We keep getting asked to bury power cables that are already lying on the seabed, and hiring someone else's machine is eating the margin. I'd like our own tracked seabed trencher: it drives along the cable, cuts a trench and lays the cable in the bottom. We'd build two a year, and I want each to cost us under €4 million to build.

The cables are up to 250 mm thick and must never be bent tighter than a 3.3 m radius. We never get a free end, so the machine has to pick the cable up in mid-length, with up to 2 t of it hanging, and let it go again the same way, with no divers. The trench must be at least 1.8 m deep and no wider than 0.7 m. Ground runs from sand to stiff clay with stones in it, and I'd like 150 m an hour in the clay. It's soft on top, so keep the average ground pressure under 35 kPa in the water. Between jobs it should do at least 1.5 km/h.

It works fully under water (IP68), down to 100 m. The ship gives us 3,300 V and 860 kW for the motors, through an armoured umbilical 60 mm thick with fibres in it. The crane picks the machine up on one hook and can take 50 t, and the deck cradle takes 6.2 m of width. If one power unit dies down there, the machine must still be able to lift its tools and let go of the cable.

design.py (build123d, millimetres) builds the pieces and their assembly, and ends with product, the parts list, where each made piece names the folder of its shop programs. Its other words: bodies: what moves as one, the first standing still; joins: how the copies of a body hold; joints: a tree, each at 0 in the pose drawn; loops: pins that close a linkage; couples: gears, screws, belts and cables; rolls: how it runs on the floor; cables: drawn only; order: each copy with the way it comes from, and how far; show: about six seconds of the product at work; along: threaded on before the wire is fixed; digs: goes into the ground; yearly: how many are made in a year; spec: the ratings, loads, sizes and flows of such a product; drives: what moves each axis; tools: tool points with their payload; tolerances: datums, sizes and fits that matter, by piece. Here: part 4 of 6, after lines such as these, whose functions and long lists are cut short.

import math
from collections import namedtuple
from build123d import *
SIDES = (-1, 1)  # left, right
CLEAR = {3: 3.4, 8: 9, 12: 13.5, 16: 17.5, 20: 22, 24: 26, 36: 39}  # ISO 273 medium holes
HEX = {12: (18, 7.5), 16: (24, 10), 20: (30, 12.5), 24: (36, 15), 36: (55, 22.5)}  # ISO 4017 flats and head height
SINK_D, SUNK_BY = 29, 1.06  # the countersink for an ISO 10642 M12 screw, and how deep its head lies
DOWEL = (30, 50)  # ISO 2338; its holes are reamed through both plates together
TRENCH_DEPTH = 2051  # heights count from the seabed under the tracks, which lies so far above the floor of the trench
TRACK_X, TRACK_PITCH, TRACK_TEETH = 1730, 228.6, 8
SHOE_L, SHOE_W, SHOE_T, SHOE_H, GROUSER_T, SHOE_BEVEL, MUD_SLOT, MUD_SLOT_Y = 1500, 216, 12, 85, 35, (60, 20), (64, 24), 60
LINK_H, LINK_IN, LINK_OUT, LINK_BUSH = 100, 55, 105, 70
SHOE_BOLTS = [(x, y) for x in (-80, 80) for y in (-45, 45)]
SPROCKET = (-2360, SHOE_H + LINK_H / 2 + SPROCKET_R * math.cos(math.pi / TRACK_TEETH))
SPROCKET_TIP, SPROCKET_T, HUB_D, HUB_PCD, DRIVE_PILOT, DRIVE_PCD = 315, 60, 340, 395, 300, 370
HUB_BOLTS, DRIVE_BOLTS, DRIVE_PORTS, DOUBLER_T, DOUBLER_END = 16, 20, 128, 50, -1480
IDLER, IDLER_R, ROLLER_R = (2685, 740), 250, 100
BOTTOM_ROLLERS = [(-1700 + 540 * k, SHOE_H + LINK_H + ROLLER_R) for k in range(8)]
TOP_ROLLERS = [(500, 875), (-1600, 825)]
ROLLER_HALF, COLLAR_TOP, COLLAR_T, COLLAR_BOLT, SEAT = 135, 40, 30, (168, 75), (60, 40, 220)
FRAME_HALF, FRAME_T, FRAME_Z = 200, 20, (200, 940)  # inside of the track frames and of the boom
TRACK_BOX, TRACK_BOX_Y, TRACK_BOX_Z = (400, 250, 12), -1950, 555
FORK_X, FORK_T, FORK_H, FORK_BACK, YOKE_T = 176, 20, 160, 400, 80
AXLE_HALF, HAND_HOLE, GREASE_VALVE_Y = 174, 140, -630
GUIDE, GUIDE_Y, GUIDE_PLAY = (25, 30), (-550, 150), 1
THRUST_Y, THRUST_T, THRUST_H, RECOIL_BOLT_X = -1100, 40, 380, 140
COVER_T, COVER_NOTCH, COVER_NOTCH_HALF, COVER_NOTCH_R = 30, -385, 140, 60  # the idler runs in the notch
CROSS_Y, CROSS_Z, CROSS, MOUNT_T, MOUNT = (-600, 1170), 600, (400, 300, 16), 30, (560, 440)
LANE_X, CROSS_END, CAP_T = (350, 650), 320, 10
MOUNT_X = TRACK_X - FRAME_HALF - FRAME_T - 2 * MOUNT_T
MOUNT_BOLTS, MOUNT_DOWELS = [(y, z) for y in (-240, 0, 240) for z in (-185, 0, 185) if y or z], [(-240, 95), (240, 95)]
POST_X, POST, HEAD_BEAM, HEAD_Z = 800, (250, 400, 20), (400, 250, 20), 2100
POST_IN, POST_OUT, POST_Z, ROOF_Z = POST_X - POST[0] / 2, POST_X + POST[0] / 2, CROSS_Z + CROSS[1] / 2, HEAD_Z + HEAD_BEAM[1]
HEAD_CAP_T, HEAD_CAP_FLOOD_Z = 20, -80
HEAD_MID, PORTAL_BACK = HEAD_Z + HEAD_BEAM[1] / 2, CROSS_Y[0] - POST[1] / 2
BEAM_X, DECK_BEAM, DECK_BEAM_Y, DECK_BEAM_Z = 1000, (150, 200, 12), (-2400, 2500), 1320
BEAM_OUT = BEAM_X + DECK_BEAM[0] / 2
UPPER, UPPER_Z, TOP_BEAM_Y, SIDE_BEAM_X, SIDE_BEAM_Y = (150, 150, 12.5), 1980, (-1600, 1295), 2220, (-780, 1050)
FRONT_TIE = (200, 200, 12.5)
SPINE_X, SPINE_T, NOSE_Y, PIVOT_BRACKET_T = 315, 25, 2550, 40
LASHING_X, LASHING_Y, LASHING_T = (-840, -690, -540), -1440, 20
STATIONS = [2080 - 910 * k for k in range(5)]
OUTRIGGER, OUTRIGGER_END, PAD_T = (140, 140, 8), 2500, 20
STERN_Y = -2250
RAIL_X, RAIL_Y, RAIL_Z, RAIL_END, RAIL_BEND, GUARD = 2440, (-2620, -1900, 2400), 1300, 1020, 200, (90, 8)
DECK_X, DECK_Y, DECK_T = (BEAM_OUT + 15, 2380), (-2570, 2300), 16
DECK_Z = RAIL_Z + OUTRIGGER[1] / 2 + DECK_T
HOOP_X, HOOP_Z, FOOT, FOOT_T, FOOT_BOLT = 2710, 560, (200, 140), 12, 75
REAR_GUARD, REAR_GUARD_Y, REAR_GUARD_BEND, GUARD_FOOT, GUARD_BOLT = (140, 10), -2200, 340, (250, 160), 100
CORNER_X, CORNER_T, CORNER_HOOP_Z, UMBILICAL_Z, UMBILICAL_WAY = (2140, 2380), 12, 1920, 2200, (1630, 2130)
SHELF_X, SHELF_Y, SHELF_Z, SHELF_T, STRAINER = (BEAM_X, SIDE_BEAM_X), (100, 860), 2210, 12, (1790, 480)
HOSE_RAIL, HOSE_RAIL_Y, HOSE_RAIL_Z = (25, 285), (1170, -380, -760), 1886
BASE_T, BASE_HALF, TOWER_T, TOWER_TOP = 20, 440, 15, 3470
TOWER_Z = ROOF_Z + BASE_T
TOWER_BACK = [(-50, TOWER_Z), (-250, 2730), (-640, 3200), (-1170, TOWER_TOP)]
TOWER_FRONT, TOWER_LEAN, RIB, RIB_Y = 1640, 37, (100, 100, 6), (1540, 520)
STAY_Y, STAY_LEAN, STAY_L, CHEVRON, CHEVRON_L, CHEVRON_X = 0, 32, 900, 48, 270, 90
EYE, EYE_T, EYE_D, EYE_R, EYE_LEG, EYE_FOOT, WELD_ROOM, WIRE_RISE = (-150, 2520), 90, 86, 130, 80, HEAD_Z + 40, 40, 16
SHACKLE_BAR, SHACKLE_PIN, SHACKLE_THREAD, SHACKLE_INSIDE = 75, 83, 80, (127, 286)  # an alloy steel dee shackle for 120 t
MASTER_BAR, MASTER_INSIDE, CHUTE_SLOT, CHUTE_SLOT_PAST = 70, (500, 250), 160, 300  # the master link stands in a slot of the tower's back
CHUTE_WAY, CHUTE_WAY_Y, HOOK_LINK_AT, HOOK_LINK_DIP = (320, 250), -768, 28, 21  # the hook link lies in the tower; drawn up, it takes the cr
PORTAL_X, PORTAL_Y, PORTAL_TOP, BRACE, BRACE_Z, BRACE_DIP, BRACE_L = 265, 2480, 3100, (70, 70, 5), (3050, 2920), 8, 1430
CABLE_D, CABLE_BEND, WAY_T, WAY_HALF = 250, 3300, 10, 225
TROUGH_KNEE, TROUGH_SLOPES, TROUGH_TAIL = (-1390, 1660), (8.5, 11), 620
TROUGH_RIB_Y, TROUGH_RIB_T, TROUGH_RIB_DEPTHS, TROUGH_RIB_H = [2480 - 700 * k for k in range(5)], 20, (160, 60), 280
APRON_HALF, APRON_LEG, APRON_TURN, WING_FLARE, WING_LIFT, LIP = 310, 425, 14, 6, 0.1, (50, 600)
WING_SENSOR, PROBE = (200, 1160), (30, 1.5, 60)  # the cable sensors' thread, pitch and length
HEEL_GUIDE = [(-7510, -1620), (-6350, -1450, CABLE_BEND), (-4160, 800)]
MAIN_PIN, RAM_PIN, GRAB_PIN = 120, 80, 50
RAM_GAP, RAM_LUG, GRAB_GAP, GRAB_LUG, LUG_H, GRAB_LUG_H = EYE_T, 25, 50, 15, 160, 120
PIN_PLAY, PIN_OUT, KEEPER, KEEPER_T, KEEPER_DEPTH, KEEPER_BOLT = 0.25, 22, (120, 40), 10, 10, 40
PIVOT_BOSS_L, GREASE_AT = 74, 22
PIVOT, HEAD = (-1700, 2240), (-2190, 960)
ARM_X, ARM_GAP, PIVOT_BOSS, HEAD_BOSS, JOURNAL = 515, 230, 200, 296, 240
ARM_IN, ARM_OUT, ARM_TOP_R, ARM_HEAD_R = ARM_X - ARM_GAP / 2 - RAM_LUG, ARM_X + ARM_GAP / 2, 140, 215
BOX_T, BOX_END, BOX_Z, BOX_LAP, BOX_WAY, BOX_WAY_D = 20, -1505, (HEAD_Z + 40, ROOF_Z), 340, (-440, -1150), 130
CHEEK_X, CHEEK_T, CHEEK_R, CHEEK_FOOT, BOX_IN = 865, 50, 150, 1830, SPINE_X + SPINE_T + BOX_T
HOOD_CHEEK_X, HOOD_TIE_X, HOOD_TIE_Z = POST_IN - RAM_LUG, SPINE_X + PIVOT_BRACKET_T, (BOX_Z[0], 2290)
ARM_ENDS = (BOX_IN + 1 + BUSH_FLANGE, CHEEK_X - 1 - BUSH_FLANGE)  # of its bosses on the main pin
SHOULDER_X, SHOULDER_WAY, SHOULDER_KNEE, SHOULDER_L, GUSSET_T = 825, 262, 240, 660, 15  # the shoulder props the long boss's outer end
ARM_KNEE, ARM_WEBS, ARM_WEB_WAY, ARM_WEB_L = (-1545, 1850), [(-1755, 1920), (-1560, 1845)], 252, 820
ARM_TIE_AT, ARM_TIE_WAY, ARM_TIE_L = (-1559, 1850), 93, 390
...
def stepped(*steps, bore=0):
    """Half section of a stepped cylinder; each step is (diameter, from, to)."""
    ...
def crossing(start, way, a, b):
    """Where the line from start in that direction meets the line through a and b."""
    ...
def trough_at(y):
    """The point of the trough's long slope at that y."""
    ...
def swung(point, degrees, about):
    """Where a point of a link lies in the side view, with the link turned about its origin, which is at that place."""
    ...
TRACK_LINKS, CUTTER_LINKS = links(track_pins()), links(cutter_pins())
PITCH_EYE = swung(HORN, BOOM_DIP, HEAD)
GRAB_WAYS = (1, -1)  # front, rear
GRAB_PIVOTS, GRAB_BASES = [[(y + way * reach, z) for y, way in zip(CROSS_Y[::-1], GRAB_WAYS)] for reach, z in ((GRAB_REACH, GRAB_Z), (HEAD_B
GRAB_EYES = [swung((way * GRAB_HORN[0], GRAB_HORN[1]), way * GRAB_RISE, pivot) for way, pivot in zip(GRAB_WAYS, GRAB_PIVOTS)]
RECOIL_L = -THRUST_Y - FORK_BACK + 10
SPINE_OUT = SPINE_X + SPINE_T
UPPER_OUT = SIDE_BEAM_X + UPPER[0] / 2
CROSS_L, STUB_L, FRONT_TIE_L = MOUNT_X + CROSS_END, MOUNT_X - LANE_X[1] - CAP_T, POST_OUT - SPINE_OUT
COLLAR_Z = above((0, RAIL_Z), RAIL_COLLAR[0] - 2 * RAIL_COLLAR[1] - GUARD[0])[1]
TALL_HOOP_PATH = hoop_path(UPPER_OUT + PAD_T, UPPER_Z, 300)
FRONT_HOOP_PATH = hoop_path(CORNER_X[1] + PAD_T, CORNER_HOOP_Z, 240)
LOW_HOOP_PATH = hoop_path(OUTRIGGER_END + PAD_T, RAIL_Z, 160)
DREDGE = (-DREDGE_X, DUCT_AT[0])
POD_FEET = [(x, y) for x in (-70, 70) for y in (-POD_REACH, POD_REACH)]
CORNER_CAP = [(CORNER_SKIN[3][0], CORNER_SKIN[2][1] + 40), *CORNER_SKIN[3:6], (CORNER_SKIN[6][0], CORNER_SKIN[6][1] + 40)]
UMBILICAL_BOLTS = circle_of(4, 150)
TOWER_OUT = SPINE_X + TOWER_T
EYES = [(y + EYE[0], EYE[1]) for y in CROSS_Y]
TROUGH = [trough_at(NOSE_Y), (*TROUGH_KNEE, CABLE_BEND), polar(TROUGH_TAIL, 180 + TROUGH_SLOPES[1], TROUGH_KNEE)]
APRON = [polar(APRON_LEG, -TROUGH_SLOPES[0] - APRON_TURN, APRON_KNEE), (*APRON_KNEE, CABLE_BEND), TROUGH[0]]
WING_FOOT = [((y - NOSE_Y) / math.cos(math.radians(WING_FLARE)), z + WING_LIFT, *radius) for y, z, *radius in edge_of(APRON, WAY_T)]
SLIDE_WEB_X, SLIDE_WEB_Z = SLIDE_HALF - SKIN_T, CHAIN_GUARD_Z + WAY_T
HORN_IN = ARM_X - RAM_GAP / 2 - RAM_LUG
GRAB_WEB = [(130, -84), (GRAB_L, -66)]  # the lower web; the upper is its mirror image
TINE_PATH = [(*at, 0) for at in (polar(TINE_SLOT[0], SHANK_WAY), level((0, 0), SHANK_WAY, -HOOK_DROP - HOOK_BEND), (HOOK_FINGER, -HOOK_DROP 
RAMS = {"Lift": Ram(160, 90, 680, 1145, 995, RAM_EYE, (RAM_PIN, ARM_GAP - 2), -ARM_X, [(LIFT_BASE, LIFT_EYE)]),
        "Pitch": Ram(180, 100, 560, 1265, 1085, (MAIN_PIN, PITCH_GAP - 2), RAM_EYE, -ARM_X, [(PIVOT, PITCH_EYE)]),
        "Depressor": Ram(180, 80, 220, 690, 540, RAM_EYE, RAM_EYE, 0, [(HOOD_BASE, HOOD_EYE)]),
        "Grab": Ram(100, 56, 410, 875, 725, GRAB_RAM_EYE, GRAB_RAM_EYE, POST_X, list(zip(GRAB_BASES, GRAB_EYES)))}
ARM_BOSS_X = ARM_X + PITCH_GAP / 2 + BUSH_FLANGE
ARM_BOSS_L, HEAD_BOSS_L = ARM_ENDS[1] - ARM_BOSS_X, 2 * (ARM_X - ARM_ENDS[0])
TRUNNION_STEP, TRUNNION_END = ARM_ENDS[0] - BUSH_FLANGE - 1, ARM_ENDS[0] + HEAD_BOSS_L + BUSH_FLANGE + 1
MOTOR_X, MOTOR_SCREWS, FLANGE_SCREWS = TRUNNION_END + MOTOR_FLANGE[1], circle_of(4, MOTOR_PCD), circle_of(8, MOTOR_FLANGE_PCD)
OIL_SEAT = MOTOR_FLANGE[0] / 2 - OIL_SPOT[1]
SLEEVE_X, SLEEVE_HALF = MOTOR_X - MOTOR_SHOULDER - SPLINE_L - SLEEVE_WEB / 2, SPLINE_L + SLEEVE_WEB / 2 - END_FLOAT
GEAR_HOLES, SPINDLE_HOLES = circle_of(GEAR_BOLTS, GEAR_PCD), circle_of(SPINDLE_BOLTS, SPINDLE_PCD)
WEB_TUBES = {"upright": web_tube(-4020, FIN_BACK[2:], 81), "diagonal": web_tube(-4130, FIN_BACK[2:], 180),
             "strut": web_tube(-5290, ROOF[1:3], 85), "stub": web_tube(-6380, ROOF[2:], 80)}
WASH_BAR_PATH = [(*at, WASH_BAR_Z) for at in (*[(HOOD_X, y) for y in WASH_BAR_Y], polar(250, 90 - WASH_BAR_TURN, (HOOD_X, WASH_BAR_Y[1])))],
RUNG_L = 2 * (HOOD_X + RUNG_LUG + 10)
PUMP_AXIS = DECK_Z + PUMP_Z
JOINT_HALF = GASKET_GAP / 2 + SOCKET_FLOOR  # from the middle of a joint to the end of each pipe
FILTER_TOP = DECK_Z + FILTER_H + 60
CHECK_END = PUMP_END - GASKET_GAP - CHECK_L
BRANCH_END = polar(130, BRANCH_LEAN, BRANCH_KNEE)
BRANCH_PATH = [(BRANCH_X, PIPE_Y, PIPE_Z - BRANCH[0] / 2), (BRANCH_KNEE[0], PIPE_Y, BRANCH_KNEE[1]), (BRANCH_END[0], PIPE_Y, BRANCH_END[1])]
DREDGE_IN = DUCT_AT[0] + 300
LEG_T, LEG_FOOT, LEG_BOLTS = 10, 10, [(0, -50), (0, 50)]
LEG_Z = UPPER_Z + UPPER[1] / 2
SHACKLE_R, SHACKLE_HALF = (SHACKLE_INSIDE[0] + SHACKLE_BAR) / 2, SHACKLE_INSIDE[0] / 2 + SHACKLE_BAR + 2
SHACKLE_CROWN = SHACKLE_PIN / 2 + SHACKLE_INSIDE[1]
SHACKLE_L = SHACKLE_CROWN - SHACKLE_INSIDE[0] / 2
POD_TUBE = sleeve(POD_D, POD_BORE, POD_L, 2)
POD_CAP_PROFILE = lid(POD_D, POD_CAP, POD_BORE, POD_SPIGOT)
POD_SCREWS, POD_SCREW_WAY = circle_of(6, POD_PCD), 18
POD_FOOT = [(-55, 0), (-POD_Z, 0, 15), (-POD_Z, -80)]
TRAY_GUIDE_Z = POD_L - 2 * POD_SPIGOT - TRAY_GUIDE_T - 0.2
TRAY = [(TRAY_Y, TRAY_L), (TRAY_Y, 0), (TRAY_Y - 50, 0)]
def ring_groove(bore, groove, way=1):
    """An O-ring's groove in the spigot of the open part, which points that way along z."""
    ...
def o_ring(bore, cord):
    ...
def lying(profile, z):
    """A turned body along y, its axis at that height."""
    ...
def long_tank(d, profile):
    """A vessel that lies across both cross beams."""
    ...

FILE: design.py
def make_transformer():
    return long_tank(TRANSFORMER_D, stepped((160, -400, -200), (TRANSFORMER_D + 20, -200, -160), (TRANSFORMER_D, -160, 760), (TRANSFORMER_D + 20, 760, 800), (200, 800, 860)))  # its compensator is at the rear


def make_compensator():
    with BuildPart() as vessel:
        with Locations(Pos(0, 0, COMPENSATOR_Z) * Rot(0, 90, 0)):
            add(turned([(0, -200), (70, -200, 20), (100, -160, 30), (100, 160, 30), (70, 200, 20), (0, 200)]))
        Box(120, 90, COMPENSATOR_Z, align=(Align.CENTER, Align.CENTER, Align.MIN))
        Box(2 * COMPENSATOR_BOLT + 50, 90, 10, align=(Align.CENTER, Align.CENTER, Align.MIN))
        drill(Plane.XY.offset(10), [(way * COMPENSATOR_BOLT, 0) for way in SIDES], CLEAR[12], 10)
    return vessel.part


def make_bend_restrictor():
    with BuildPart() as part:
        add(turned([(32, 0), (95, 0), (95, 15), (58, 15), (58, 80), (38, 330), (32, 330)]))
        drill(Plane.XY.offset(15), UMBILICAL_BOLTS, CLEAR[12], 15)
    return part.part


def make_shackle():
    with BuildPart() as bow:  # z along its pin
        with Locations(Pos(SHACKLE_L, 0, 0) * Rot(90, 0, 0)):
            Torus(SHACKLE_R, SHACKLE_BAR / 2)
        split(bisect_by=Plane.YZ.offset(SHACKLE_L))
        for way in SIDES:
            with Locations(Pos(SHACKLE_L / 2, 0, way * SHACKLE_R) * Rot(0, 90, 0)):
                Cylinder(SHACKLE_BAR / 2, SHACKLE_L)
            with Locations((0, 0, way * SHACKLE_R)):
                Cylinder(SHACKLE_PIN - 2, SHACKLE_BAR + 4)
        drill(Plane.XY.offset(SHACKLE_HALF), [(0, 0)], SHACKLE_PIN + 0.2, SHACKLE_HALF)
        drill(Plane.XY, [(0, 0)], SHACKLE_THREAD, SHACKLE_HALF)
    return bow.part


def make_shackle_pin():
    shoulder = 4 - SHACKLE_INSIDE[0] / 2
    return turned(stepped((SHACKLE_THREAD, -SHACKLE_HALF, shoulder), (SHACKLE_PIN, shoulder, SHACKLE_HALF), (115, SHACKLE_HALF, SHACKLE_HALF + 30)))


def make_master_link():
    length, width = [inside + MASTER_BAR for inside in MASTER_INSIDE]
    with BuildPart() as link:  # x along it, from the middle of its lower crown
        with Locations((width / 2, 0, 0)):
            Torus(width / 2, MASTER_BAR / 2)
        split(bisect_by=Plane.YZ.offset(width / 2), keep=Keep.BOTTOM)
        extrude(faces().filter_by(Plane.YZ), amount=(length - width) / 2)
        mirror(about=Plane.YZ.offset(length / 2))
    return link.part


def make_hook_link():
    return make_master_link()


def make_anode():
    with BuildPart() as anode:
        with BuildSketch():
            RectangleRounded(380, 130, 20)
        extrude(amount=70, taper=10)
        Box(2 * ANODE_BOLT + 50, 50, 8, align=(Align.CENTER, Align.CENTER, Align.MIN))
        drill(Plane.XY.offset(8), [(way * ANODE_BOLT, 0) for way in SIDES], CLEAR[16], 8)
    return anode.part


def sensor(head, z):
    """A head on a stalk and a foot with two bolts."""
    with BuildPart() as unit:
        Box(60, 2 * SENSOR_BOLT + 34, 10, align=(Align.CENTER, Align.CENTER, Align.MIN))
        Cylinder(24, z, align=(Align.CENTER, Align.CENTER, Align.MIN))
        add(head)
        drill(Plane.XY.offset(10), [(0, way * SENSOR_BOLT) for way in SIDES], CLEAR[12], 10)
    return unit.part


def make_camera():
    return sensor(lying(stepped((70, -42, 20), (90, 20, 42)), 130), 110)


def make_lamp():
    return sensor(lying(stepped((50, -40, 0), (100, 0, 40)), 130), 115)

def make_sonar():
    return sensor(turned(stepped((80, 60, 200), (90, 200, 280))), 70)


def make_beacon():
    return sensor(turned(stepped((70, 60, 240), (85, 240, 290))), 70)


def make_cable_tracker():
    return sensor(Pos(0, 0, 140) * Rot(0, 90, 0) * turned(stepped((110, -180, -60), (80, -60, 60), (110, 60, 180))), 110)


# Electronics pod


def make_pod_tube():
    with BuildPart() as tube:
        add(turned(POD_TUBE))
        drill(Plane.XY.offset(POD_L), POD_SCREWS, 8, 22)
        drill(Plane((0, 0, 0), x_dir=(1, 0, 0), z_dir=(0, 0, -1)), POD_SCREWS, 8, 22)
    return tube.part


def pod_cap(plugs):
    with BuildPart() as cap:
        add(turned(POD_CAP_PROFILE))
        ring_groove(POD_BORE, POD_GROOVE)
        drill(Plane.XY, POD_SCREWS, CLEAR[8], POD_CAP)
        drill(Plane.XY.offset(28 - POD_CAP), POD_FOOT_BOLTS, 12, 28)
        if plugs:
            for kind in PLUGS.values():
                drill(Plane.XY.offset(POD_SPIGOT), kind.points, kind.d, POD_CAP + POD_SPIGOT)
            drill(Plane.XY.offset(POD_SPIGOT), TRAY_SCREWS, 8, 20)
    return cap.part


def make_pod_plug_cap():
    return pod_cap(True)


def make_pod_end_cap():
    return pod_cap(False)


def make_pod_ring():
    return o_ring(*POD_RING)


def make_pod_foot():
    with BuildPart() as foot:
        add(strip(POD_FOOT, 190, POD_FOOT_T))
        drill(Plane.XY, POD_FOOT_BOLTS, CLEAR[12], POD_FOOT_T)
        drill(Plane.XY, POD_SCREWS[4:5], POD_SCREW_WAY, POD_FOOT_T)
        drill(Plane((0, POD_FOOT_T - POD_Z, -55), x_dir=(1, 0, 0), z_dir=(0, 1, 0)), [(x, 0) for x, _ in POD_FEET[::2]], CLEAR[12], POD_FOOT_T)
    return foot.part


def make_pod_tray():
    with BuildPart() as tray:
        add(strip(TRAY[::-1], TRAY_W, TRAY_T))
        with Locations(*[(way * TRAY_W / 2, TRAY_Y, TRAY_L) for way in SIDES]):
            Box(TRAY_W - TONGUE_W, 4 * TRAY_T, 2 * (TRAY_L - TRAY_GUIDE_Z), mode=Mode.SUBTRACT)
        drill(Plane.XY.offset(TRAY_T), TRAY_SCREWS, CLEAR[8], TRAY_T)
        top = Plane((0, TRAY_Y, 0), x_dir=(-1, 0, 0), z_dir=(0, 1, 0))
        drill(top, [(x, z + y) for z in BOARD_Z for x, y in BOARD_HOLES] + [(0, z + way * MODULE_SCREW) for z in MODULE_Z for way in SIDES], 3, TRAY_T)
    return tray.part


def make_tray_guide():
    with BuildPart() as disc:  # holds the tray's far end in the tube
        with BuildSketch():
            Circle(POD_BORE / 2 - 0.4)
            holes([(0, 50)], 60)
            with Locations((0, TRAY_Y - TRAY_T / 2)):
                Rectangle(TONGUE_W + 0.6, TRAY_T + 0.6, mode=Mode.SUBTRACT)
        extrude(amount=TRAY_GUIDE_T)
    return disc.part


def make_driver_board():
    with BuildPart() as board:
        with BuildSketch():
            Rectangle(*BOARD)
            holes(BOARD_HOLES, 3.2)
        extrude(amount=BOARD_T)
    return board.part


def make_spacer():
    with BuildPart() as spacer:
        with BuildSketch():
            RegularPolygon(2.75, 6, major_radius=False)
        extrude(amount=SPACER)
        Cylinder(1.5, 5, align=(Align.CENTER, Align.CENTER, Align.MAX))
        drill(Plane.XY.offset(SPACER), [(0, 0)], 3, 7)
    return spacer.part


def module(height):
    with BuildPart() as unit:
        with Locations((0, 0, 3)):
            Box(110, 2 * MODULE_SCREW - 8, height - 3, align=(Align.CENTER, Align.CENTER, Align.MIN))
        with Locations(*[(0, way * MODULE_SCREW) for way in SIDES]):
            Box(110, 14, 3, align=(Align.CENTER, Align.CENTER, Align.MIN))
        drill(Plane.XY.offset(3), [(0, way * MODULE_SCREW) for way in SIDES], CLEAR[3], 3)
    return unit.part


def make_power_supply():
    return module(50)


def make_sensor_supply():
    return module(50)


def make_multiplexer():
    return module(35)


def connector(name):
    kind = PLUGS[name]
    with BuildPart() as shell:
        add(turned(stepped((kind.d, -PLUG_THREAD_L, 0), (kind.flange, 0, 3), (kind.flange - 6, 3, kind.length))))
        with BuildSketch(Plane.XY.offset(3)):
            RegularPolygon(kind.flange / 2, 6)
        extrude(amount=11)
    return shell.part


def make_power_plug():
    return connector("Power plug")


def make_fibre_plug():
    return connector("Fibre plug")


def make_left_loom_plug():
    return connector("Left loom plug")


def make_right_loom_plug():
    return connector("Right loom plug")


def make_pod_plug():
    return connector("Pod plug")


# Fasteners


def hex_bolt(d, length):
    flats, head = HEX[d]
    with BuildPart() as bolt:
        with BuildSketch():
            RegularPolygon(flats / 2, 6, major_radius=False)
        extrude(amount=head)
        Cylinder(d / 2, length, align=(Align.CENTER, Align.CENTER, Align.MAX))
    return bolt.part


def cap_screw(d, length):
    head = {3: 5.5, 8: 13, 16: 24, 24: 36}[d]
    with BuildPart() as screw:
        add(turned(stepped((d, -length, 0), (head, 0, d))))
        with BuildSketch(Plane.XY.offset(d)):
            RegularPolygon(d * 0.41, 6, major_radius=False)
        extrude(amount=-d / 2, mode=Mode.SUBTRACT)
    return screw.part


def dowel(d, length):
    return turned([(0, 0), (d / 2 - d / 10, 0), (d / 2, d / 10), (d / 2, length - d / 10), (d / 2 - d / 10, length), (0, length)])


def sunk_screw(length):
    with BuildPart() as screw:
        add(turned([(0, -length), (6, -length), (6, -7.44), (13.44, 0), (0, 0)]))
        with BuildSketch():
            RegularPolygon(4, 6, major_radius=False)
        extrude(amount=-4.5, mode=Mode.SUBTRACT)
    return screw.part


def make_strip_screw():
    return sunk_screw(SUNK_SCREWS["Strip screw"])


def make_flange_screw():
    return sunk_screw(SUNK_SCREWS["Flange screw"])


def make_sleeve_screw():
    return sunk_screw(SUNK_SCREWS["Sleeve screw"])


def make_flange_nut():
    with BuildPart() as nut:
        with BuildSketch():
            RegularPolygon(HEX[16][0] / 2, 6, major_radius=False)
            holes([(0, 0)], 16)
        extrude(amount=14.8)
    return nut.part


# Where the copies stand, the left side first

UP, DOWN, AHEAD, ASTERN, RIGHT, LEFT = (0, 0, 1), (0, 0, -1), (0, 1, 0), (0, -1, 0), (1, 0, 0), (-1, 0, 0)


def bar(origin, along, y_dir):
    return Plane(origin, x_dir=Vector(y_dir).cross(Vector(along)), z_dir=along).location


def outward(side, x, y, z, inward=False):
    """On that side: z across the vehicle, x forward."""
    return Plane((side * x, y, z), x_dir=AHEAD, z_dir=(-side if inward else side, 0, 0)).location


def both(x, y=0, z=0):
    return [Pos(side * x, y, z) for side in SIDES]


def flanks(x, t, y=0, z=0):
    """Both places of a plate of thickness t whose inner face is x from the middle."""
    return [Pos(-x - t, y, z), Pos(x, y, z)]


def paired(x):
    """Both places of a plate on each cross beam, the left ones turned about."""
    return [Pos(side * x, y, CROSS_Z) * Rot(0, 0, 90 - 90 * side) for side in SIDES for y in CROSS_Y]


def aimed(x, start, way):
    """z points that way in the side view."""
    return Pos(x, *start) * Rot(way - 90, 0, 0)


def within(places, inner):
    return [a * b for a in places for b in inner]


def spots(points, z=0):
    return [Pos(x, y, z) for x, y in points]


def pinned(x, way_out, centre, keeper):
    """A pin's place on the face at x, with the direction of its keeper in the side view."""
    return Plane((x, *centre), x_dir=(0, *polar(1, keeper)), z_dir=(way_out, 0, 0)).location


def ram_places(kind, *turns):
    """Both parts of each cylinder of a kind, with its ports turned so far about its axis."""
    ram = RAMS[kind]
    return {f"{kind} {part}": [aimed(ram.x, pins[end], heading(*pins)) * Rot(0, 0, turn) for pins, turn in zip(ram.pins, turns)] for end, part in enumerate(("barrel", "rod"))}


SEABED, FLIP, TURN = Pos(0, 0, TRENCH_DEPTH), Rot(0, 180, 0), Rot(0, 0, 180)
TRACKS, BOOM = both(TRACK_X), Pos(0, *HEAD) * Rot(BOOM_DIP, 0, 0)
TAKE_UPS = both(TRACK_X, *IDLER) + [BOOM * Pos(0, -BOOM_L, 0) * Rot(180, 0, 0)]
RECOILS = within(TAKE_UPS, [bar((0, THRUST_Y, 0), AHEAD, DOWN)])
DRIVES = [outward(s, TRACK_X, *SPROCKET) for s in SIDES]
ROLLERS = within(TRACKS, [Pos(0, *w) for w in BOTTOM_ROLLERS] + [Pos(0, *w) * Rot(180, 0, 0) for w in TOP_ROLLERS])
SHOES = within(TRACKS, [link * Pos(0, 0, -LINK_H / 2) for link in TRACK_LINKS])
CARRIERS = [BOOM * link * Pos(0, 0, -CUT_PAD - CARRIER_T) for link in CUTTER_LINKS[::2]]
ACROSS = outward(1, 0, 0, 0)
HEAD_ENDS = [BOOM * outward(s, 0, 0, 0) for s in SIDES]
STRIPS = within([BOOM, BOOM * FLIP], both(STRAND_X, 0, BOOM_SKIN_Z + BOOM_SKIN_T))
HOOPS = [(FRONT_HOOP_PATH, STATIONS[1]), (TALL_HOOP_PATH, STATIONS[2]), (TALL_HOOP_PATH, STATIONS[3]), (LOW_HOOP_PATH, STATIONS[4])]
HOOP_FEET = [outward(s, x - FOOT_T, y, z) for s in SIDES for (path, _), y in HOOPS for x, _, z in (path[0], path[-1])]
GUARD_PADS = [pad for s in SIDES for pad in (bar((s * BEAM_X, TOP_BEAM_Y[0], UPPER_Z), ASTERN, RIGHT), bar((s * BEAM_X, REAR_GUARD_Y, DECK_BEAM_Z + DECK_BEAM[1] / 2), UP, RIGHT))]
GUARD_FEET = within(GUARD_PADS, [Pos(0, 0, PAD_T)])
SHELVES = [Pos(0, STRAINER[1], 0) * Rot(0, 0, -90 * s) for s in SIDES]
SLOPE = Vector(0, *polar(1, heading(TOWER_BACK[2], TOWER_BACK[1])))
APEX = Vector(0, *TOWER_BACK[2]) + SLOPE * 110 + SLOPE.cross(Vector(RIGHT)) * (RIB[0] / 2)
SPREAD = polar(1, CHEVRON)
WINGS = [Pos(s * (WAY_HALF - WAY_T / 2), NOSE_Y + WAY_T * math.sin(math.radians(WING_FLARE)) / 2, 0) * Rot(0, 0, -s * WING_FLARE) for s in SIDES]
APRON_LIP = swung((math.sqrt(WAY_T * (LIP[0] - WAY_T)), -LIP[0] / 2), heading(APRON[1], APRON[0]), APRON[0])
GRAB_TURNS = [Pos(), TURN]
GRAB_SEATS = [Pos(POST_X, *at) * turn for at, turn in zip(GRAB_PIVOTS, GRAB_TURNS)]
GRABS = within(GRAB_SEATS, [Rot(GRAB_RISE, 0, 0)])
GRAB_FORK = flanks(GRAB_GAP / 2, GRAB_LUG)
RAM_FORK = flanks(RAM_GAP / 2, RAM_LUG)
WRISTS = within(GRABS, [bar((0, GRAB_L, 0), AHEAD, UP)])
TINES = [at * Pos(0, 0, WRIST_T + WRIST_L + TINE_T / 2) * turn for at, turn in zip(WRISTS, (Pos(), FLIP))]
RAM_FACE, GRAB_FACE = RAM_GAP / 2 + RAM_LUG, POST_X + GRAB_GAP / 2 + GRAB_LUG
PINS = {"Main pin": [pinned(-CHEEK_X - CHEEK_T, -1, PIVOT, 270)],
        "Hood pin": [pinned(POST_IN, 1, PIVOT, 270)],
        "Ram pin": [pinned(-HORN_IN, 1, LIFT_BASE, 270), pinned(-HORN_IN, 1, PITCH_EYE, HORN_KEEPER + BOOM_DIP), pinned(RAM_FACE, 1, HOOD_BASE, 0), pinned(RAM_FACE, 1, HOOD_EYE, 225)],
        "Long pin": [pinned(-ARM_OUT - RAM_LUG, -1, LIFT_EYE, 300)],
        "Grab pin": [pinned(GRAB_FACE, 1, at, 90 + 90 * way) for at, way in zip(GRAB_BASES, GRAB_WAYS)] + [pinned(GRAB_FACE, 1, at, 270 + GRAB_RISE * way) for at, way in zip(GRAB_EYES, GRAB_WAYS)],
        "Grab pivot pin": [pinned(POST_OUT + BRACKET_T, 1, at, 90 + 90 * way) for at, way in zip(GRAB_PIVOTS, GRAB_WAYS)]}
KEEPERS = [at * Pos(d / 2 - KEEPER_DEPTH + KEEPER[1] / 2, 0, 0) for places, d in zip(PINS.values(), (MAIN_PIN, MAIN_PIN, RAM_PIN, RAM_PIN, GRAB_PIN, GRAB_PIN)) for at in places]
ARM_BUSHES = [pinned(-x, way, PIVOT, 90) for x, way in ((ARM_ENDS[0], -1), (ARM_BOSS_X, -1), (ARM_ENDS[1], 1))]
SHOULDER_AT = bar((-SHOULDER_X, *PIVOT), LEFT, (0, *polar(1, SHOULDER_WAY)))
HOOD_BUSHES = [pinned(s * (HOOD_BOSS_X + PIVOT_BOSS_L), -s, PIVOT, 90) for s in SIDES]
# Each boss: its places, with x toward the grease nipple, its diameter, and how far along it the nipple stands
BOSSES = {"Pivot boss": ([ARM_BUSHES[0] * Pos(0, 0, PIVOT_BOSS_L) * Rot(180, 0, 0), *HOOD_BUSHES], PIVOT_BOSS, GREASE_AT),
          "Arm boss": (ARM_BUSHES[1:2], PIVOT_BOSS, ARM_BOSS_L / 2),
          "Head boss": ([pinned(-ARM_ENDS[0], -1, HEAD, 200)], HEAD_BOSS, HEAD_BOSS_L / 2),
          "Grab boss": (within(GRABS, [pinned(-GRAB_BOSS_L / 2, 1, (0, 0), 100)]), GRAB_BOSS, GRAB_BOSS_L / 2)}
MOTOR_FLANGE_AT = HEAD_ENDS[0] * Pos(0, 0, TRUNNION_END) * Rot(0, 0, BOOM_DIP)
MOTOR_AT = MOTOR_FLANGE_AT * Pos(0, 0, MOTOR_FLANGE[1])
OIL_PORTS = [MOTOR_FLANGE_AT * bar((0, way * OIL_SEAT, OIL_WAY_Z), (0, way, 0), UP) for way in SIDES]
SLIDE_WALLS = within([BOOM * Pos(0, *SLIDE_TAIL) * Rot(SLIDE_TAPER, 0, 0)], flanks(SLIDE_WEB_X, SKIN_T, 0, WAY_T))
GAUGE_CARRIERS = CARRIERS[len(PICK_ROWS) - 1::len(PICK_ROWS)]
PUMP_JOINTS, CHECK_JOINTS = [[bar((s * PUMP[0], y, PUMP_AXIS), ASTERN, UP) for s in SIDES] for y in (PUMP_END, CHECK_END)]
WATER_VALVE = bar((BRANCH_END[0], PIPE_Y, BRANCH_END[1]), Vector(BRANCH_PATH[0][2]) - Vector(BRANCH_PATH[0][1]), AHEAD)
FILTER_JOINT = Pos(ARCH_X[0], ARCH_Y, FILTER_TOP)
LINE_JOINTS = [bar((x - GASKET_GAP / 2, PIPE_Y, PIPE_Z), RIGHT, UP) for x in PIPE_JOINTS]
SPOIL_JOINT = bar((DREDGE_X, DREDGE_IN, SPOIL_Z), AHEAD, UP)
ON_GASKET, SQUEEZED, FLANGE_BOLTS = Pos(0, 0, GASKET_GAP), Pos(0, 0, (GASKET_GAP - GASKET_T) / 2), circle_of(8, FLANGE[1])
DUCT = bar((DUCT_X, *DUCT_AT), RIGHT, UP)
LOW_RUNG = polar(WEB[0] / 2, heading(*ROOF[2:]) - 90, crossing((-6200, 0), 90, *ROOF[2:]))
UNITS = {"Water pump": (both(*PUMP, DECK_Z), PUMP_FEET), "Power pack": (both(*PACK, DECK_Z), PACK_FEET), "Valve tank": (both(*VALVES, DECK_Z), VALVE_FEET),
         "Junction box": (both(*JUNCTION, DECK_Z)[:1], JUNCTION_FEET), "Water filter": ([Pos(*FILTER, DECK_Z)], FILTER_FEET), "Dredge pump": (both(*DREDGE, DECK_Z)[:1], DREDGE_FEET),
         "Reservoir": ([Pos(-TANK_X, 0, POST_Z)], TANK_FEET), "Transformer": ([Pos(TANK_X, 0, POST_Z)], TANK_FEET)}
SENSORS = {"Camera": [Pos(SENSOR_X["Camera"], SENSOR_Y, ROOF_Z) * FLIP, Pos(*REAR_SENSOR, TOWER_Z) * TURN],  # the front one hangs over the lane, and sees the hook and the bellmouth
           "Lamp": [Pos(SENSOR_X["Lamp"], SENSOR_Y, ROOF_Z) * FLIP, Pos(-REAR_SENSOR[0], REAR_SENSOR[1], TOWER_Z) * TURN],
           **{name: [Pos(SENSOR_X[name], SENSOR_Y, TOWER_Z)] for name in ("Sonar", "Beacon")},
           "Cable tracker": [Pos(-SPINE_OUT - FRONT_TIE_L / 2, DECK_BEAM_Y[1] - FRONT_TIE[0] / 2, DECK_BEAM_Z - FRONT_TIE[1] / 2) * FLIP]}
COMPENSATORS = both(COMPENSATOR_X, STATIONS[3], LEG_Z)
SHACKLES = [pinned(0, 1, at, way) for at, way in zip(EYES, (90, WIRE_RISE))]
MASTER_LINK = SHACKLES[0] * Pos(SHACKLE_CROWN - MASTER_BAR / 2, 0, 0)
MASTER_EYE = (MASTER_LINK * Pos(MASTER_INSIDE[0] + (MASTER_BAR - MASTER_INSIDE[1]) / 2, 0, 0)).position  # the middle of its upper crown
HOOK_LINK = Plane((0, *polar((MASTER_INSIDE[1] - MASTER_BAR) / 2, HOOK_LINK_AT, (MASTER_EYE.Y, MASTER_EYE.Z))), x_dir=(0, *polar(1, -HOOK_LINK_DIP)), z_dir=(0, *polar(1, 90 - HOOK_LINK_DIP))).location
ANODES = [outward(s, TRACK_X - FRAME_OUT, y, HOOP_Z, inward=True) for s in SIDES for y in ANODE_Y]
ENTRY = bar((-sum(CORNER_X) / 2, CORNER_CAP[0][0], UMBILICAL_Z), AHEAD, UP)
POD_CAPS = [bar((JUNCTION[0], JUNCTION[1] + way * POD_L / 2, DECK_Z + POD_Z), (0, -way, 0), UP) for way in SIDES]
POD_FACES = within(POD_CAPS, [Pos(0, 0, -POD_CAP)])
TRAY_AT = POD_CAPS[0] * Pos(0, 0, POD_SPIGOT)
BOARDS = [TRAY_AT * bar((0, TRAY_Y + SPACER, z), AHEAD, UP) for z in BOARD_Z]
MODULES = [TRAY_AT * bar((0, TRAY_Y - TRAY_T, z), ASTERN, UP) for z in MODULE_Z]

PLACES = {
    "Track inner plate": flanks(TRACK_X - FRAME_OUT, FRAME_T),
    "Drive doubler": flanks(TRACK_X - FRAME_OUT - DOUBLER_T, DOUBLER_T),
    "Track outer plate": flanks(TRACK_X + FRAME_HALF, FRAME_T),
    "Track box": within(TRACKS, [bar((0, TRACK_BOX_Y, TRACK_BOX_Z), AHEAD, UP)]),
    "Track pad": paired(MOUNT_X + MOUNT_T),
    "Thrust plate": within(TAKE_UPS, [Pos(0, THRUST_Y, 0)]),
    "Guide bar": within(TAKE_UPS, [Pos(s * (FRAME_HALF - GUIDE[0] / 2), sum(GUIDE_Y) / 2, way * (FORK_H / 2 + GUIDE_PLAY + GUIDE[1] / 2)) for s in SIDES for way in SIDES]),
    "Idler cover": within(TAKE_UPS[:2], [Pos(0, 0, way * (FORK_H / 2 + GUIDE_PLAY + GUIDE[1] + COVER_T / 2)) for way in SIDES]),
    "Fork plate": within(TAKE_UPS, flanks(FORK_X, FORK_T)),
    "Yoke": within(TAKE_UPS, [Pos(0, THRUST_Y + RECOIL_L + YOKE_T, 0)]),
    "Recoil barrel": RECOILS,
    "Recoil rod": RECOILS,
    "Recoil bolt": within(RECOILS, spots([(way * RECOIL_BOLT_X, 0) for way in SIDES], 25)),
    "Yoke bolt": within(RECOILS, [Pos(0, 0, RECOIL_L + YOKE_T)]),
    "Idler": within(TAKE_UPS[:2], [ACROSS]),
    "Idler axle": within(TAKE_UPS[:2], [ACROSS]),
    "Nose wheel": [TAKE_UPS[2] * ACROSS],
    "Nose axle": [TAKE_UPS[2] * ACROSS],
    "Axle shim": within(TAKE_UPS, [outward(s, AXLE_HALF, 0, 0) for s in SIDES]),
    "Axle bolt": within(TAKE_UPS, [outward(s, FORK_X + FORK_T, 0, 0) for s in SIDES]),
    "Roller": within(ROLLERS, [ACROSS]),
    "Roller axle": within(ROLLERS, [ACROSS]),
    "Roller seat": within(ROLLERS, [turn * Pos(FRAME_HALF - SEAT[0] / 2, 0, COLLAR_TOP) for turn in (TURN, Pos())]),
    "Roller bolt": within(ROLLERS, [at * FLIP for way in SIDES for at in both(COLLAR_BOLT[0], way * COLLAR_BOLT[1], COLLAR_TOP - COLLAR_T)]),
    "Drive case": DRIVES,
    "Drive hub": DRIVES,
    "Drive bolt": within(DRIVES, [at * FLIP for at in spots(circle_of(DRIVE_BOLTS, DRIVE_PCD), -FRAME_OUT - DOUBLER_T)]),
    "Track sprocket": DRIVES,
    "Hub bolt": within(DRIVES, spots(circle_of(HUB_BOLTS, HUB_PCD), SPROCKET_T / 2)),
    "Track chain": TRACKS,
    "Track shoe": SHOES,
    "Grouser": SHOES,
    "Shoe bolt": within(SHOES, [at * FLIP for at in spots(SHOE_BOLTS, -SHOE_T)]),
    "Anode": ANODES,
    "Anode bolt": within(ANODES, spots([(way * ANODE_BOLT, 0) for way in SIDES], 8)),
    "Mount bolt": [outward(s, MOUNT_X, y + dy, CROSS_Z + dz, inward=True) for s in SIDES for y in CROSS_Y for dy, dz in MOUNT_BOLTS],
    "Mount dowel": [outward(s, MOUNT_X + MOUNT_T + DOWEL[1] / 2, y + dy, CROSS_Z + dz, inward=True) for s in SIDES for y in CROSS_Y for dy, dz in MOUNT_DOWELS],
    "Cross beam": [bar((-MOUNT_X, y, CROSS_Z), RIGHT, UP) for y in CROSS_Y],
    "Cross stub": [bar((MOUNT_X, y, CROSS_Z), LEFT, UP) for y in CROSS_Y],
    "Beam cap": [Pos(x, y, CROSS_Z) for x in (CROSS_END, LANE_X[1]) for y in CROSS_Y],
    "Beam flange": paired(MOUNT_X),
    "Post": [Pos(s * POST_X, y, POST_Z) for s in SIDES for y in CROSS_Y],
    "Head beam": [bar((-POST_OUT, y, HEAD_MID), RIGHT, UP) for y in CROSS_Y],
    "Head cap": within(flanks(POST_OUT, HEAD_CAP_T), [Pos(0, y, HEAD_MID) for y in CROSS_Y]),
    "Deck beam": [bar((s * BEAM_X, DECK_BEAM_Y[0], DECK_BEAM_Z), AHEAD, UP) for s in SIDES],
    "Top beam": [bar((s * BEAM_X, TOP_BEAM_Y[0], UPPER_Z), AHEAD, UP) for s in SIDES],
    "Guard pad": GUARD_PADS,
    "Side beam": [bar((s * SIDE_BEAM_X, SIDE_BEAM_Y[0], UPPER_Z), AHEAD, (s, 0, 0)) for s in SIDES],
    "Upper tie": [outward(s, BEAM_X + UPPER[0] / 2, STATIONS[2], UPPER_Z) for s in SIDES],
    "Rear tie": [bar((s * (BEAM_X + UPPER[0] / 2), STATIONS[3], UPPER_Z), (s, 0, 0), UP) for s in SIDES],
    "Front tie": [outward(-1, SPINE_OUT, DECK_BEAM_Y[1] - FRONT_TIE[0] / 2, DECK_BEAM_Z)],
    "Outrigger": [outward(s, BEAM_OUT, y, RAIL_Z) for s in SIDES for y in STATIONS],
    "Hoop pad": [outward(s, OUTRIGGER_END, y, RAIL_Z) for s in SIDES for y in STATIONS] + [outward(s, CORNER_X[1], STATIONS[1], CORNER_HOOP_Z) for s in SIDES]
    + [outward(s, UPPER_OUT, y, UPPER_Z) for s in SIDES for y in STATIONS[2:4]],
    "Stern beam": [outward(s, BEAM_OUT, STERN_Y, RAIL_Z) for s in SIDES],
    "Guard rail": [bar((s * RAIL_X, RAIL_Y[1], RAIL_Z), AHEAD, UP) for s in SIDES],
    "Rail collar": [bar((s * RAIL_X, y + way * OUTRIGGER[0] / 2, COLLAR_Z), (0, way, 0), UP) for s in SIDES for y in STATIONS for way in SIDES],
    "Rail cap": [bar((s * RAIL_X, RAIL_Y[2], RAIL_Z), AHEAD, UP) for s in SIDES],
    "Stern rail": [Pos(-RAIL_X, 0, RAIL_Z) * FLIP, Pos(RAIL_X, 0, RAIL_Z)],
    "Rail bracket": flanks(BEAM_OUT, CORNER_T),
    "Left deck": [Pos(0, 0, DECK_Z) * FLIP],
    "Right deck": [Pos(0, 0, DECK_Z - DECK_T)],
    "Spine plate": [Pos(-SPINE_OUT, 0, 0)],
    "Hose rail": [outward(-1, SPINE_X, y, HOSE_RAIL_Z) for y in HOSE_RAIL_Y],
    "Pivot bracket": [Pos(SPINE_X, 0, 0)],
    "Hood cheek": [Pos(HOOD_CHEEK_X, 0, 0)],
    "Hood tie": [Pos(HOOD_TIE_X, BOX_END, z) for z in HOOD_TIE_Z],
    "Hood tie end": [Pos(HOOD_TIE_X, BOX_END, HOOD_TIE_Z[0])],
    "Spine doubler": [Pos(-BOX_IN, 0, 0)],
    "Box floor": [Pos(0, 0, BOX_Z[0])],
    "Box top": [Pos(0, 0, BOX_Z[1])],
    "Box end": [Pos(-CHEEK_X, BOX_END, BOX_Z[0])],
    "Pivot cheek": [Pos(-CHEEK_X - CHEEK_T, 0, 0)],
    "Lift lug": within([Pos(-ARM_X, *LIFT_BASE) * Rot(90, 0, 0)], RAM_FORK),
    "Ram lug": within([Pos(0, *HOOD_BASE) * Rot(180, 0, 0)], RAM_FORK),
    "Lashing lug": [Pos(x, LASHING_Y, BOX_Z[1] + BOX_T) * Rot(-90, 0, 0) for x in LASHING_X],
    "Grab ram lug": within([Pos(POST_X, *at) * turn for at, turn in zip(GRAB_BASES, GRAB_TURNS)], GRAB_FORK),
    "Grab bracket": within(GRAB_SEATS, flanks(POST[0] / 2, BRACKET_T)),
    "Corner inner plate": flanks(CORNER_X[0], CORNER_T),
    "Corner outer plate": flanks(CORNER_X[1] - CORNER_T, CORNER_T),
    "Corner cap": both(sum(CORNER_X) / 2),
    "Strainer shelf": SHELVES,
    "Trough": [Pos()],
    "Trough left wall": [Pos(-WAY_HALF, 0, 0)],

    "Trough right wall": [Pos(WAY_HALF - WAY_T, 0, 0)],
    "Coping": [Pos(WAY_HALF - WAY_T / 2, 0, 0)],
    "Trough rib": [Pos(0, *trough_at(y)) * Rot(-TROUGH_SLOPES[0], 0, 0) for y in TROUGH_RIB_Y] + [on_bend(TROUGH, WAY_T) * Rot(180, 0, 0)],
    "Bellmouth apron": [Pos()],
    "Bellmouth wing": WINGS,
    "Lip post": within(WINGS, [Pos(0, WING_FOOT[0][0] + LIP[0] / 2, WING_FOOT[0][1] + 10)]),
    "Lip bar": [outward(1, -LIP[1] / 2, *APRON_LIP)],
    "Cable sensor": [at * outward(s, WAY_T / 2, *WING_SENSOR) for s, at in zip(SIDES, WINGS)] + [on_bend(HEEL_GUIDE, WAY_T) * Pos(0, 0, WAY_T)],
    "Spoil scoop": [Pos()],
    "Scoop left plate": [Pos(-SCOOP_HALF - SKIN_T, 0, 0)],
    "Scoop right plate": [Pos(SCOOP_HALF, 0, 0)],
    "Tower base": [Pos(0, 0, ROOF_Z)],
    "Tower side": flanks(SPINE_X, TOWER_T),
    "Tower back": [Pos()],
    "Tower rim": [Pos(0, 0, TOWER_TOP)],
    "Tower rib": [aimed(s * (TOWER_OUT + RIB[0] / 2), (y, TOWER_Z), 90 + TOWER_LEAN) for s in SIDES for y in RIB_Y],
    "Tower stay": [aimed(s * (TOWER_OUT + RIB[0] / 2), (STAY_Y, TOWER_Z), 90 + STAY_LEAN) for s in SIDES],
    "Chevron bar": [bar(APEX + Vector(s * CHEVRON_X, 0, 0), Vector(s * SPREAD[0], 0, 0) + SLOPE * SPREAD[1], Vector(-s * SPREAD[1], 0, 0) + SLOPE * SPREAD[0]) for s in SIDES],
    "Lift eye": [Pos(0, y, 0) for y in CROSS_Y],
    "Portal post": both(PORTAL_X, PORTAL_Y, TOWER_Z),
    "Portal bar": [bar((-PORTAL_X - RIB[0] / 2, PORTAL_Y, PORTAL_TOP + RIB[0] / 2), RIGHT, UP)],
    "Portal brace": [aimed(s * (SPINE_X - BRACE[0] / 2), (PORTAL_Y - RIB[0] / 2, z), 180 + BRACE_DIP) for s in SIDES for z in BRACE_Z],
    "Visor": [Pos()],
    "Duct post": [Pos(DUCT_POST_X, DUCT_AT[0] + way * DUCT_D / 2, DECK_Z) * Rot(0, 0, 90 - 90 * way) for way in SIDES],
    "Duct": [DUCT],
    "Duct back": [DUCT * Pos(0, 0, DUCT_L)],
    "Front hoop": [Pos(0, STATIONS[1], 0) * turn for turn in (TURN, Pos())],
    "Tall hoop": [Pos(0, y, 0) * turn for turn in (TURN, Pos()) for y in STATIONS[2:4]],
    "Low hoop": [Pos(0, STATIONS[4], 0) * turn for turn in (TURN, Pos())],
    "Hoop foot": HOOP_FEET,
    "Hoop bolt": within(HOOP_FEET, spots([(way * FOOT_BOLT, 0) for way in SIDES], FOOT_T)),
    "Rear guard": both(BEAM_X),
    "Guard foot": GUARD_FEET,
    "Guard bolt": within(GUARD_FEET, spots([(way * GUARD_BOLT, 0) for way in SIDES], FOOT_T)),
    **{name: places for name, (places, *_) in BOSSES.items()},
    "Grease nipple": [at * bar((d / 2, 0, z), RIGHT, UP) for places, d, z in BOSSES.values() for at in places],
    "Grab bush": within(GRABS, [outward(s, GRAB_BOSS_L / 2, 0, 0, inward=True) for s in SIDES]),
    "Grab plate": within(GRABS, GRAB_FORK),
    "Grab web": within(GRABS, [turn * Pos(0, *GRAB_WEB[0]) * Rot(heading(*GRAB_WEB), 0, 0) for turn in (Pos(), FLIP)]),
    "Wrist flange": WRISTS,
    "Wrist case": within(WRISTS, [Pos(0, 0, WRIST_T)]),
    "Wrist shaft": within(WRISTS, [Pos(0, 0, WRIST_T)]),
    "Wrist bolt": within(WRISTS, spots(circle_of(WRIST_BOLTS, WRIST_PCD), WRIST_T + 20)),
    "Tine hub": TINES,
    "Tine": TINES,
    "Tine tip": within(TINES, [bar(TINE_PATH[0][-1], RIGHT, UP)]),
    "Tine bolt": within(WRISTS, spots(circle_of(WRIST_BOLTS, TINE_PCD), WRIST_T + WRIST_L + TINE_T)),
    **PINS,
    "Keeper": KEEPERS,
    "Keeper bolt": within(KEEPERS, spots([(0, way * KEEPER_BOLT) for way in SIDES], KEEPER_T)),
    **ram_places("Lift", 0), **ram_places("Pitch", 0), **ram_places("Depressor", 0), **ram_places("Grab", 180, 0),
    "Arm inner plate": [Pos(-ARM_IN - RAM_LUG, 0, 0)],
    "Arm outer plate": [Pos(-ARM_OUT - RAM_LUG, 0, 0)],
    "Arm web": [aimed(-ARM_X, at, ARM_WEB_WAY) for at in ARM_WEBS],
    "Arm tie": [aimed(-ARM_X, ARM_TIE_AT, ARM_TIE_WAY)],
    "Arm shoulder": [SHOULDER_AT],
    "Shoulder gusset": within([SHOULDER_AT], flanks(ARM_TOP_R - GUSSET_T, GUSSET_T)),
    "Pivot bush": ARM_BUSHES + HOOD_BUSHES,
    "Head bush": [pinned(-ARM_X - way * HEAD_BOSS_L / 2, way, HEAD, 0) for way in SIDES],
    "Boom side": within([BOOM], flanks(FRAME_HALF, FRAME_T)),
    "Boom skin": within([BOOM, BOOM * FLIP], [Pos(0, 0, BOOM_SKIN_Z)]),
    "Wear strip": STRIPS,
    "Strip screw": within(STRIPS, spots([(0, y) for y in STRIP_SCREWS], STRIP[1] - SUNK_BY)),
    "Boom saddle": [BOOM * bar((SADDLE_X[0], SADDLE_Y, 0), RIGHT, AHEAD)],
    "Trunnion cheek": [BOOM * Pos(-FRAME_OUT - TRUNNION_CHEEK_T, 0, 0)],
    "Slide horn": [BOOM * Pos(-ARM_X, 0, 0) * RAM_FORK[1]],
    "Horn plate": [BOOM * Pos(-ARM_X, 0, 0) * RAM_FORK[0]],
    "Horn tie": [BOOM * bar((-ARM_X - RAM_GAP / 2, *BEARER_AT), RIGHT, UP)],
    "Trunnion": HEAD_ENDS[:1],
    "Gearbox case": HEAD_ENDS[:1],
    "Gearbox hub": HEAD_ENDS[:1],
    "Gearbox input": HEAD_ENDS[:1],
    "Spindle bolt": within(HEAD_ENDS[:1], [at * FLIP for at in spots(SPINDLE_HOLES, FRAME_OUT - SPINDLE_FLANGE[1])]),
    "Motor flange": [MOTOR_FLANGE_AT],
    "Flange ring": [MOTOR_FLANGE_AT * Pos(0, 0, -FLANGE_GROOVE[2] - FLANGE_GROOVE[1] / 2)],
    "Flange screw": within([MOTOR_AT], spots(FLANGE_SCREWS, -SUNK_BY)),
    "Oil plug": OIL_PORTS[1:],
    "Head shaft": HEAD_ENDS[:1],
    "Shaft sleeve": [HEAD_ENDS[0] * Pos(0, 0, SLEEVE_X)],
    "Sleeve screw": [HEAD_ENDS[0] * Pos(0, 0, SLEEVE_X - SLEEVE_WEB / 2 + SUNK_BY) * FLIP],
    "Head drum": HEAD_ENDS[:1],
    "Cutter sprocket": within(HEAD_ENDS, [Pos(0, 0, DRUM_X) * turn for turn in (Pos(), TURN)]),
    "Drum bolt": within(HEAD_ENDS[1:], spots(GEAR_HOLES, DRUM_X + CUT_SPROCKET_T)),
    "Cutter motor": [MOTOR_AT],
    "Cutter motor shaft": [HEAD_ENDS[0] * Pos(0, 0, MOTOR_X)],
    "Motor screw": within([MOTOR_AT], spots(MOTOR_SCREWS, MOTOR_SQUARE[1])),
    "Cutter chain": within([BOOM], both(STRAND_X)),
    "Pick carrier": CARRIERS,
    "Carrier bolt": within(CARRIERS, [at * FLIP for y in CARRIER_BOLT_Y for at in both(STRAND_X, y)]),
    "Pick": [at * Pos(x, PICK_Y, 0) for k, at in enumerate(CARRIERS) for x in PICK_ROWS[k % len(PICK_ROWS)]],
    "Left gauge pick": within(GAUGE_CARRIERS, [Pos(-GAUGE_X, PICK_Y, 0)]),
    "Right gauge pick": within(GAUGE_CARRIERS, [Pos(GAUGE_X, PICK_Y, 0)]),
    "Cable slide": [BOOM],
    "Slide web": within([BOOM], flanks(SLIDE_WEB_X, SKIN_T)),
    "Slide left wall": SLIDE_WALLS[:1],
    "Slide right wall": SLIDE_WALLS[1:],
    "Chain guard": [BOOM * Pos(0, 0, CHAIN_GUARD_Z)],
    "Slide bearer": [BOOM * bar((RAM_LUG - HORN_IN, *BEARER_AT), RIGHT, UP)],
    "Bearer flange": [BOOM * Pos(-HORN_IN, 0, 0)],
    "Bearer bolt": [BOOM * outward(1, RAM_LUG - HORN_IN, *at) for at in BEARER_BOLTS],
    "Bearer dowel": [BOOM * outward(1, -HORN_IN - DOWEL[1] / 2, *at) for at in BEARER_DOWELS],
    "Stop bar": [BOOM * Pos(-SLIDE_HALF, STOP_Y, SLIDE_WEB_Z)],
    "Hood left side": flanks(HOOD_X, HOOD_T)[:1],
    "Hood right side": flanks(HOOD_X, HOOD_T)[1:],
    "Hood back": [Pos()],
    "Hood tube": [outward(1, -HOOD_BOSS_X, *PIVOT)],
    "Hood beam": [outward(1, -HOOD_X, *HOOD_BEAM_AT)],
    "Hood lug": RAM_FORK,
    "Depressor left plate": flanks(BLADE_X, BLADE_T)[:1],
    "Depressor rib": [Pos(-HOOD_X, *BLADE_RIB_FROM) * Rot(-BLADE_RIB_DIP, 0, 0)],
    "Depressor right plate": flanks(BLADE_X, BLADE_T)[1:],
    "Depressor heel": flanks(BLADE_X, BLADE_T),
    "Depressor roof": [Pos()],
    "Heel guide": [Pos()],
    "Wash bar": [BOOM],
    "Wash bar plug": [BOOM * bar(WASH_BAR_PATH[0][0], AHEAD, UP)],
    "Fin plate": flanks(CHORD[0] / 2, FIN_T),
    "Fin cover": [Pos()],
    "Truss chord": [aimed(0, CHORD_FROM, 180 + CHORD_DIP)],
    **{f"Truss {kind}": [aimed(0, foot, way)] for kind, (foot, way, *_) in WEB_TUBES.items()},
    "Rung lug": flanks(HOOD_X, RUNG_LUG),
    "Rung": [outward(1, -RUNG_L / 2, *at) for at in (*RUNGS, LOW_RUNG)],
    "Riser": [Pos()],
    "Cross pipe": [bar((PIPE_JOINTS[0] + JOINT_HALF, PIPE_Y, PIPE_Z), RIGHT, UP)],
    "Pipe elbow": [Pos()],
    "Pipe arch": [Pos()],
    "Branch pipe": [Pos()],
    "Water valve": [WATER_VALVE],
    "Flush orifice": [WATER_VALVE * Pos(0, 0, WATER_VALVE_L)],
    "Pipe leg": [Pos(-BEAM_X, PIPE_Y, 0)],
    "Leg foot": [Pos(-BEAM_X, PIPE_Y, LEG_Z)],
    "Elbow bracket": [Pos(BEAM_X, PIPE_Y, LEG_Z)],
    "Leg bolt": within(both(BEAM_X, PIPE_Y, LEG_Z), spots(LEG_BOLTS, LEG_FOOT)),
    "Check valve": within(PUMP_JOINTS, [ON_GASKET]),
    "Pipe gasket": within([CHECK_JOINTS[0], *LINE_JOINTS, FILTER_JOINT, CHECK_JOINTS[1], *PUMP_JOINTS], [SQUEEZED]),
    "Pipe flange": [CHECK_JOINTS[0] * ON_GASKET, *within(LINE_JOINTS, [FLIP, ON_GASKET]), FILTER_JOINT * ON_GASKET, CHECK_JOINTS[1] * ON_GASKET],
    "Check bolt": within(CHECK_JOINTS, spots(FLANGE_BOLTS, GASKET_GAP + FLANGE[2])),
    "Flange bolt": within([FILTER_JOINT], spots(FLANGE_BOLTS, GASKET_GAP + FLANGE[2])),
    "Joint bolt": within(LINE_JOINTS, spots(FLANGE_BOLTS, GASKET_GAP + FLANGE[2])),
    "Flange nut": within(LINE_JOINTS, [at * FLIP for at in spots(FLANGE_BOLTS, -FLANGE[2])]),
    "Suction pipe": [Pos()],
    "Spoil gasket": [SPOIL_JOINT * SQUEEZED],
    "Spoil flange": [SPOIL_JOINT * ON_GASKET],
    "Spoil bolt": within([SPOIL_JOINT], spots(circle_of(8, SPOIL_FLANGE[1]), GASKET_GAP + SPOIL_FLANGE[2])),
    **{name: places for name, (places, _) in UNITS.items()},
    "Unit bolt": [at for places, feet in UNITS.values() for at in within(places, spots(feet, UNIT_FOOT_T))],
    "Strainer": within(SHELVES, [Pos(0, STRAINER[0], SHELF_Z)]),
    "Strainer bolt": within(both(*STRAINER, SHELF_Z), spots(STRAINER_FEET, 12)),
    "Compensator": COMPENSATORS,
    "Compensator bolt": within(COMPENSATORS, spots([(way * COMPENSATOR_BOLT, 0) for way in SIDES], 10)),
    **SENSORS,
    "Sensor bolt": [at for places in SENSORS.values() for at in within(places, spots([(0, way * SENSOR_BOLT) for way in SIDES], 10))],
    "Shackle": SHACKLES,
    "Shackle pin": SHACKLES,
    "Master link": [MASTER_LINK],
    "Hook link": [HOOK_LINK],
    "Bend restrictor": [ENTRY],
    "Entry bolt": within([ENTRY], spots(UMBILICAL_BOLTS, 15)),
    "Pod tube": POD_CAPS[:1],
    "Pod plug cap": POD_CAPS[:1],
    "Pod end cap": POD_CAPS[1:],
    "Pod ring": within(POD_CAPS, [Pos(0, 0, POD_GROOVE[2] + POD_GROOVE[1] / 2)]),
    "Pod screw": within(POD_FACES, [at * FLIP for at in spots(POD_SCREWS)]),
    "Pod foot": POD_FACES,
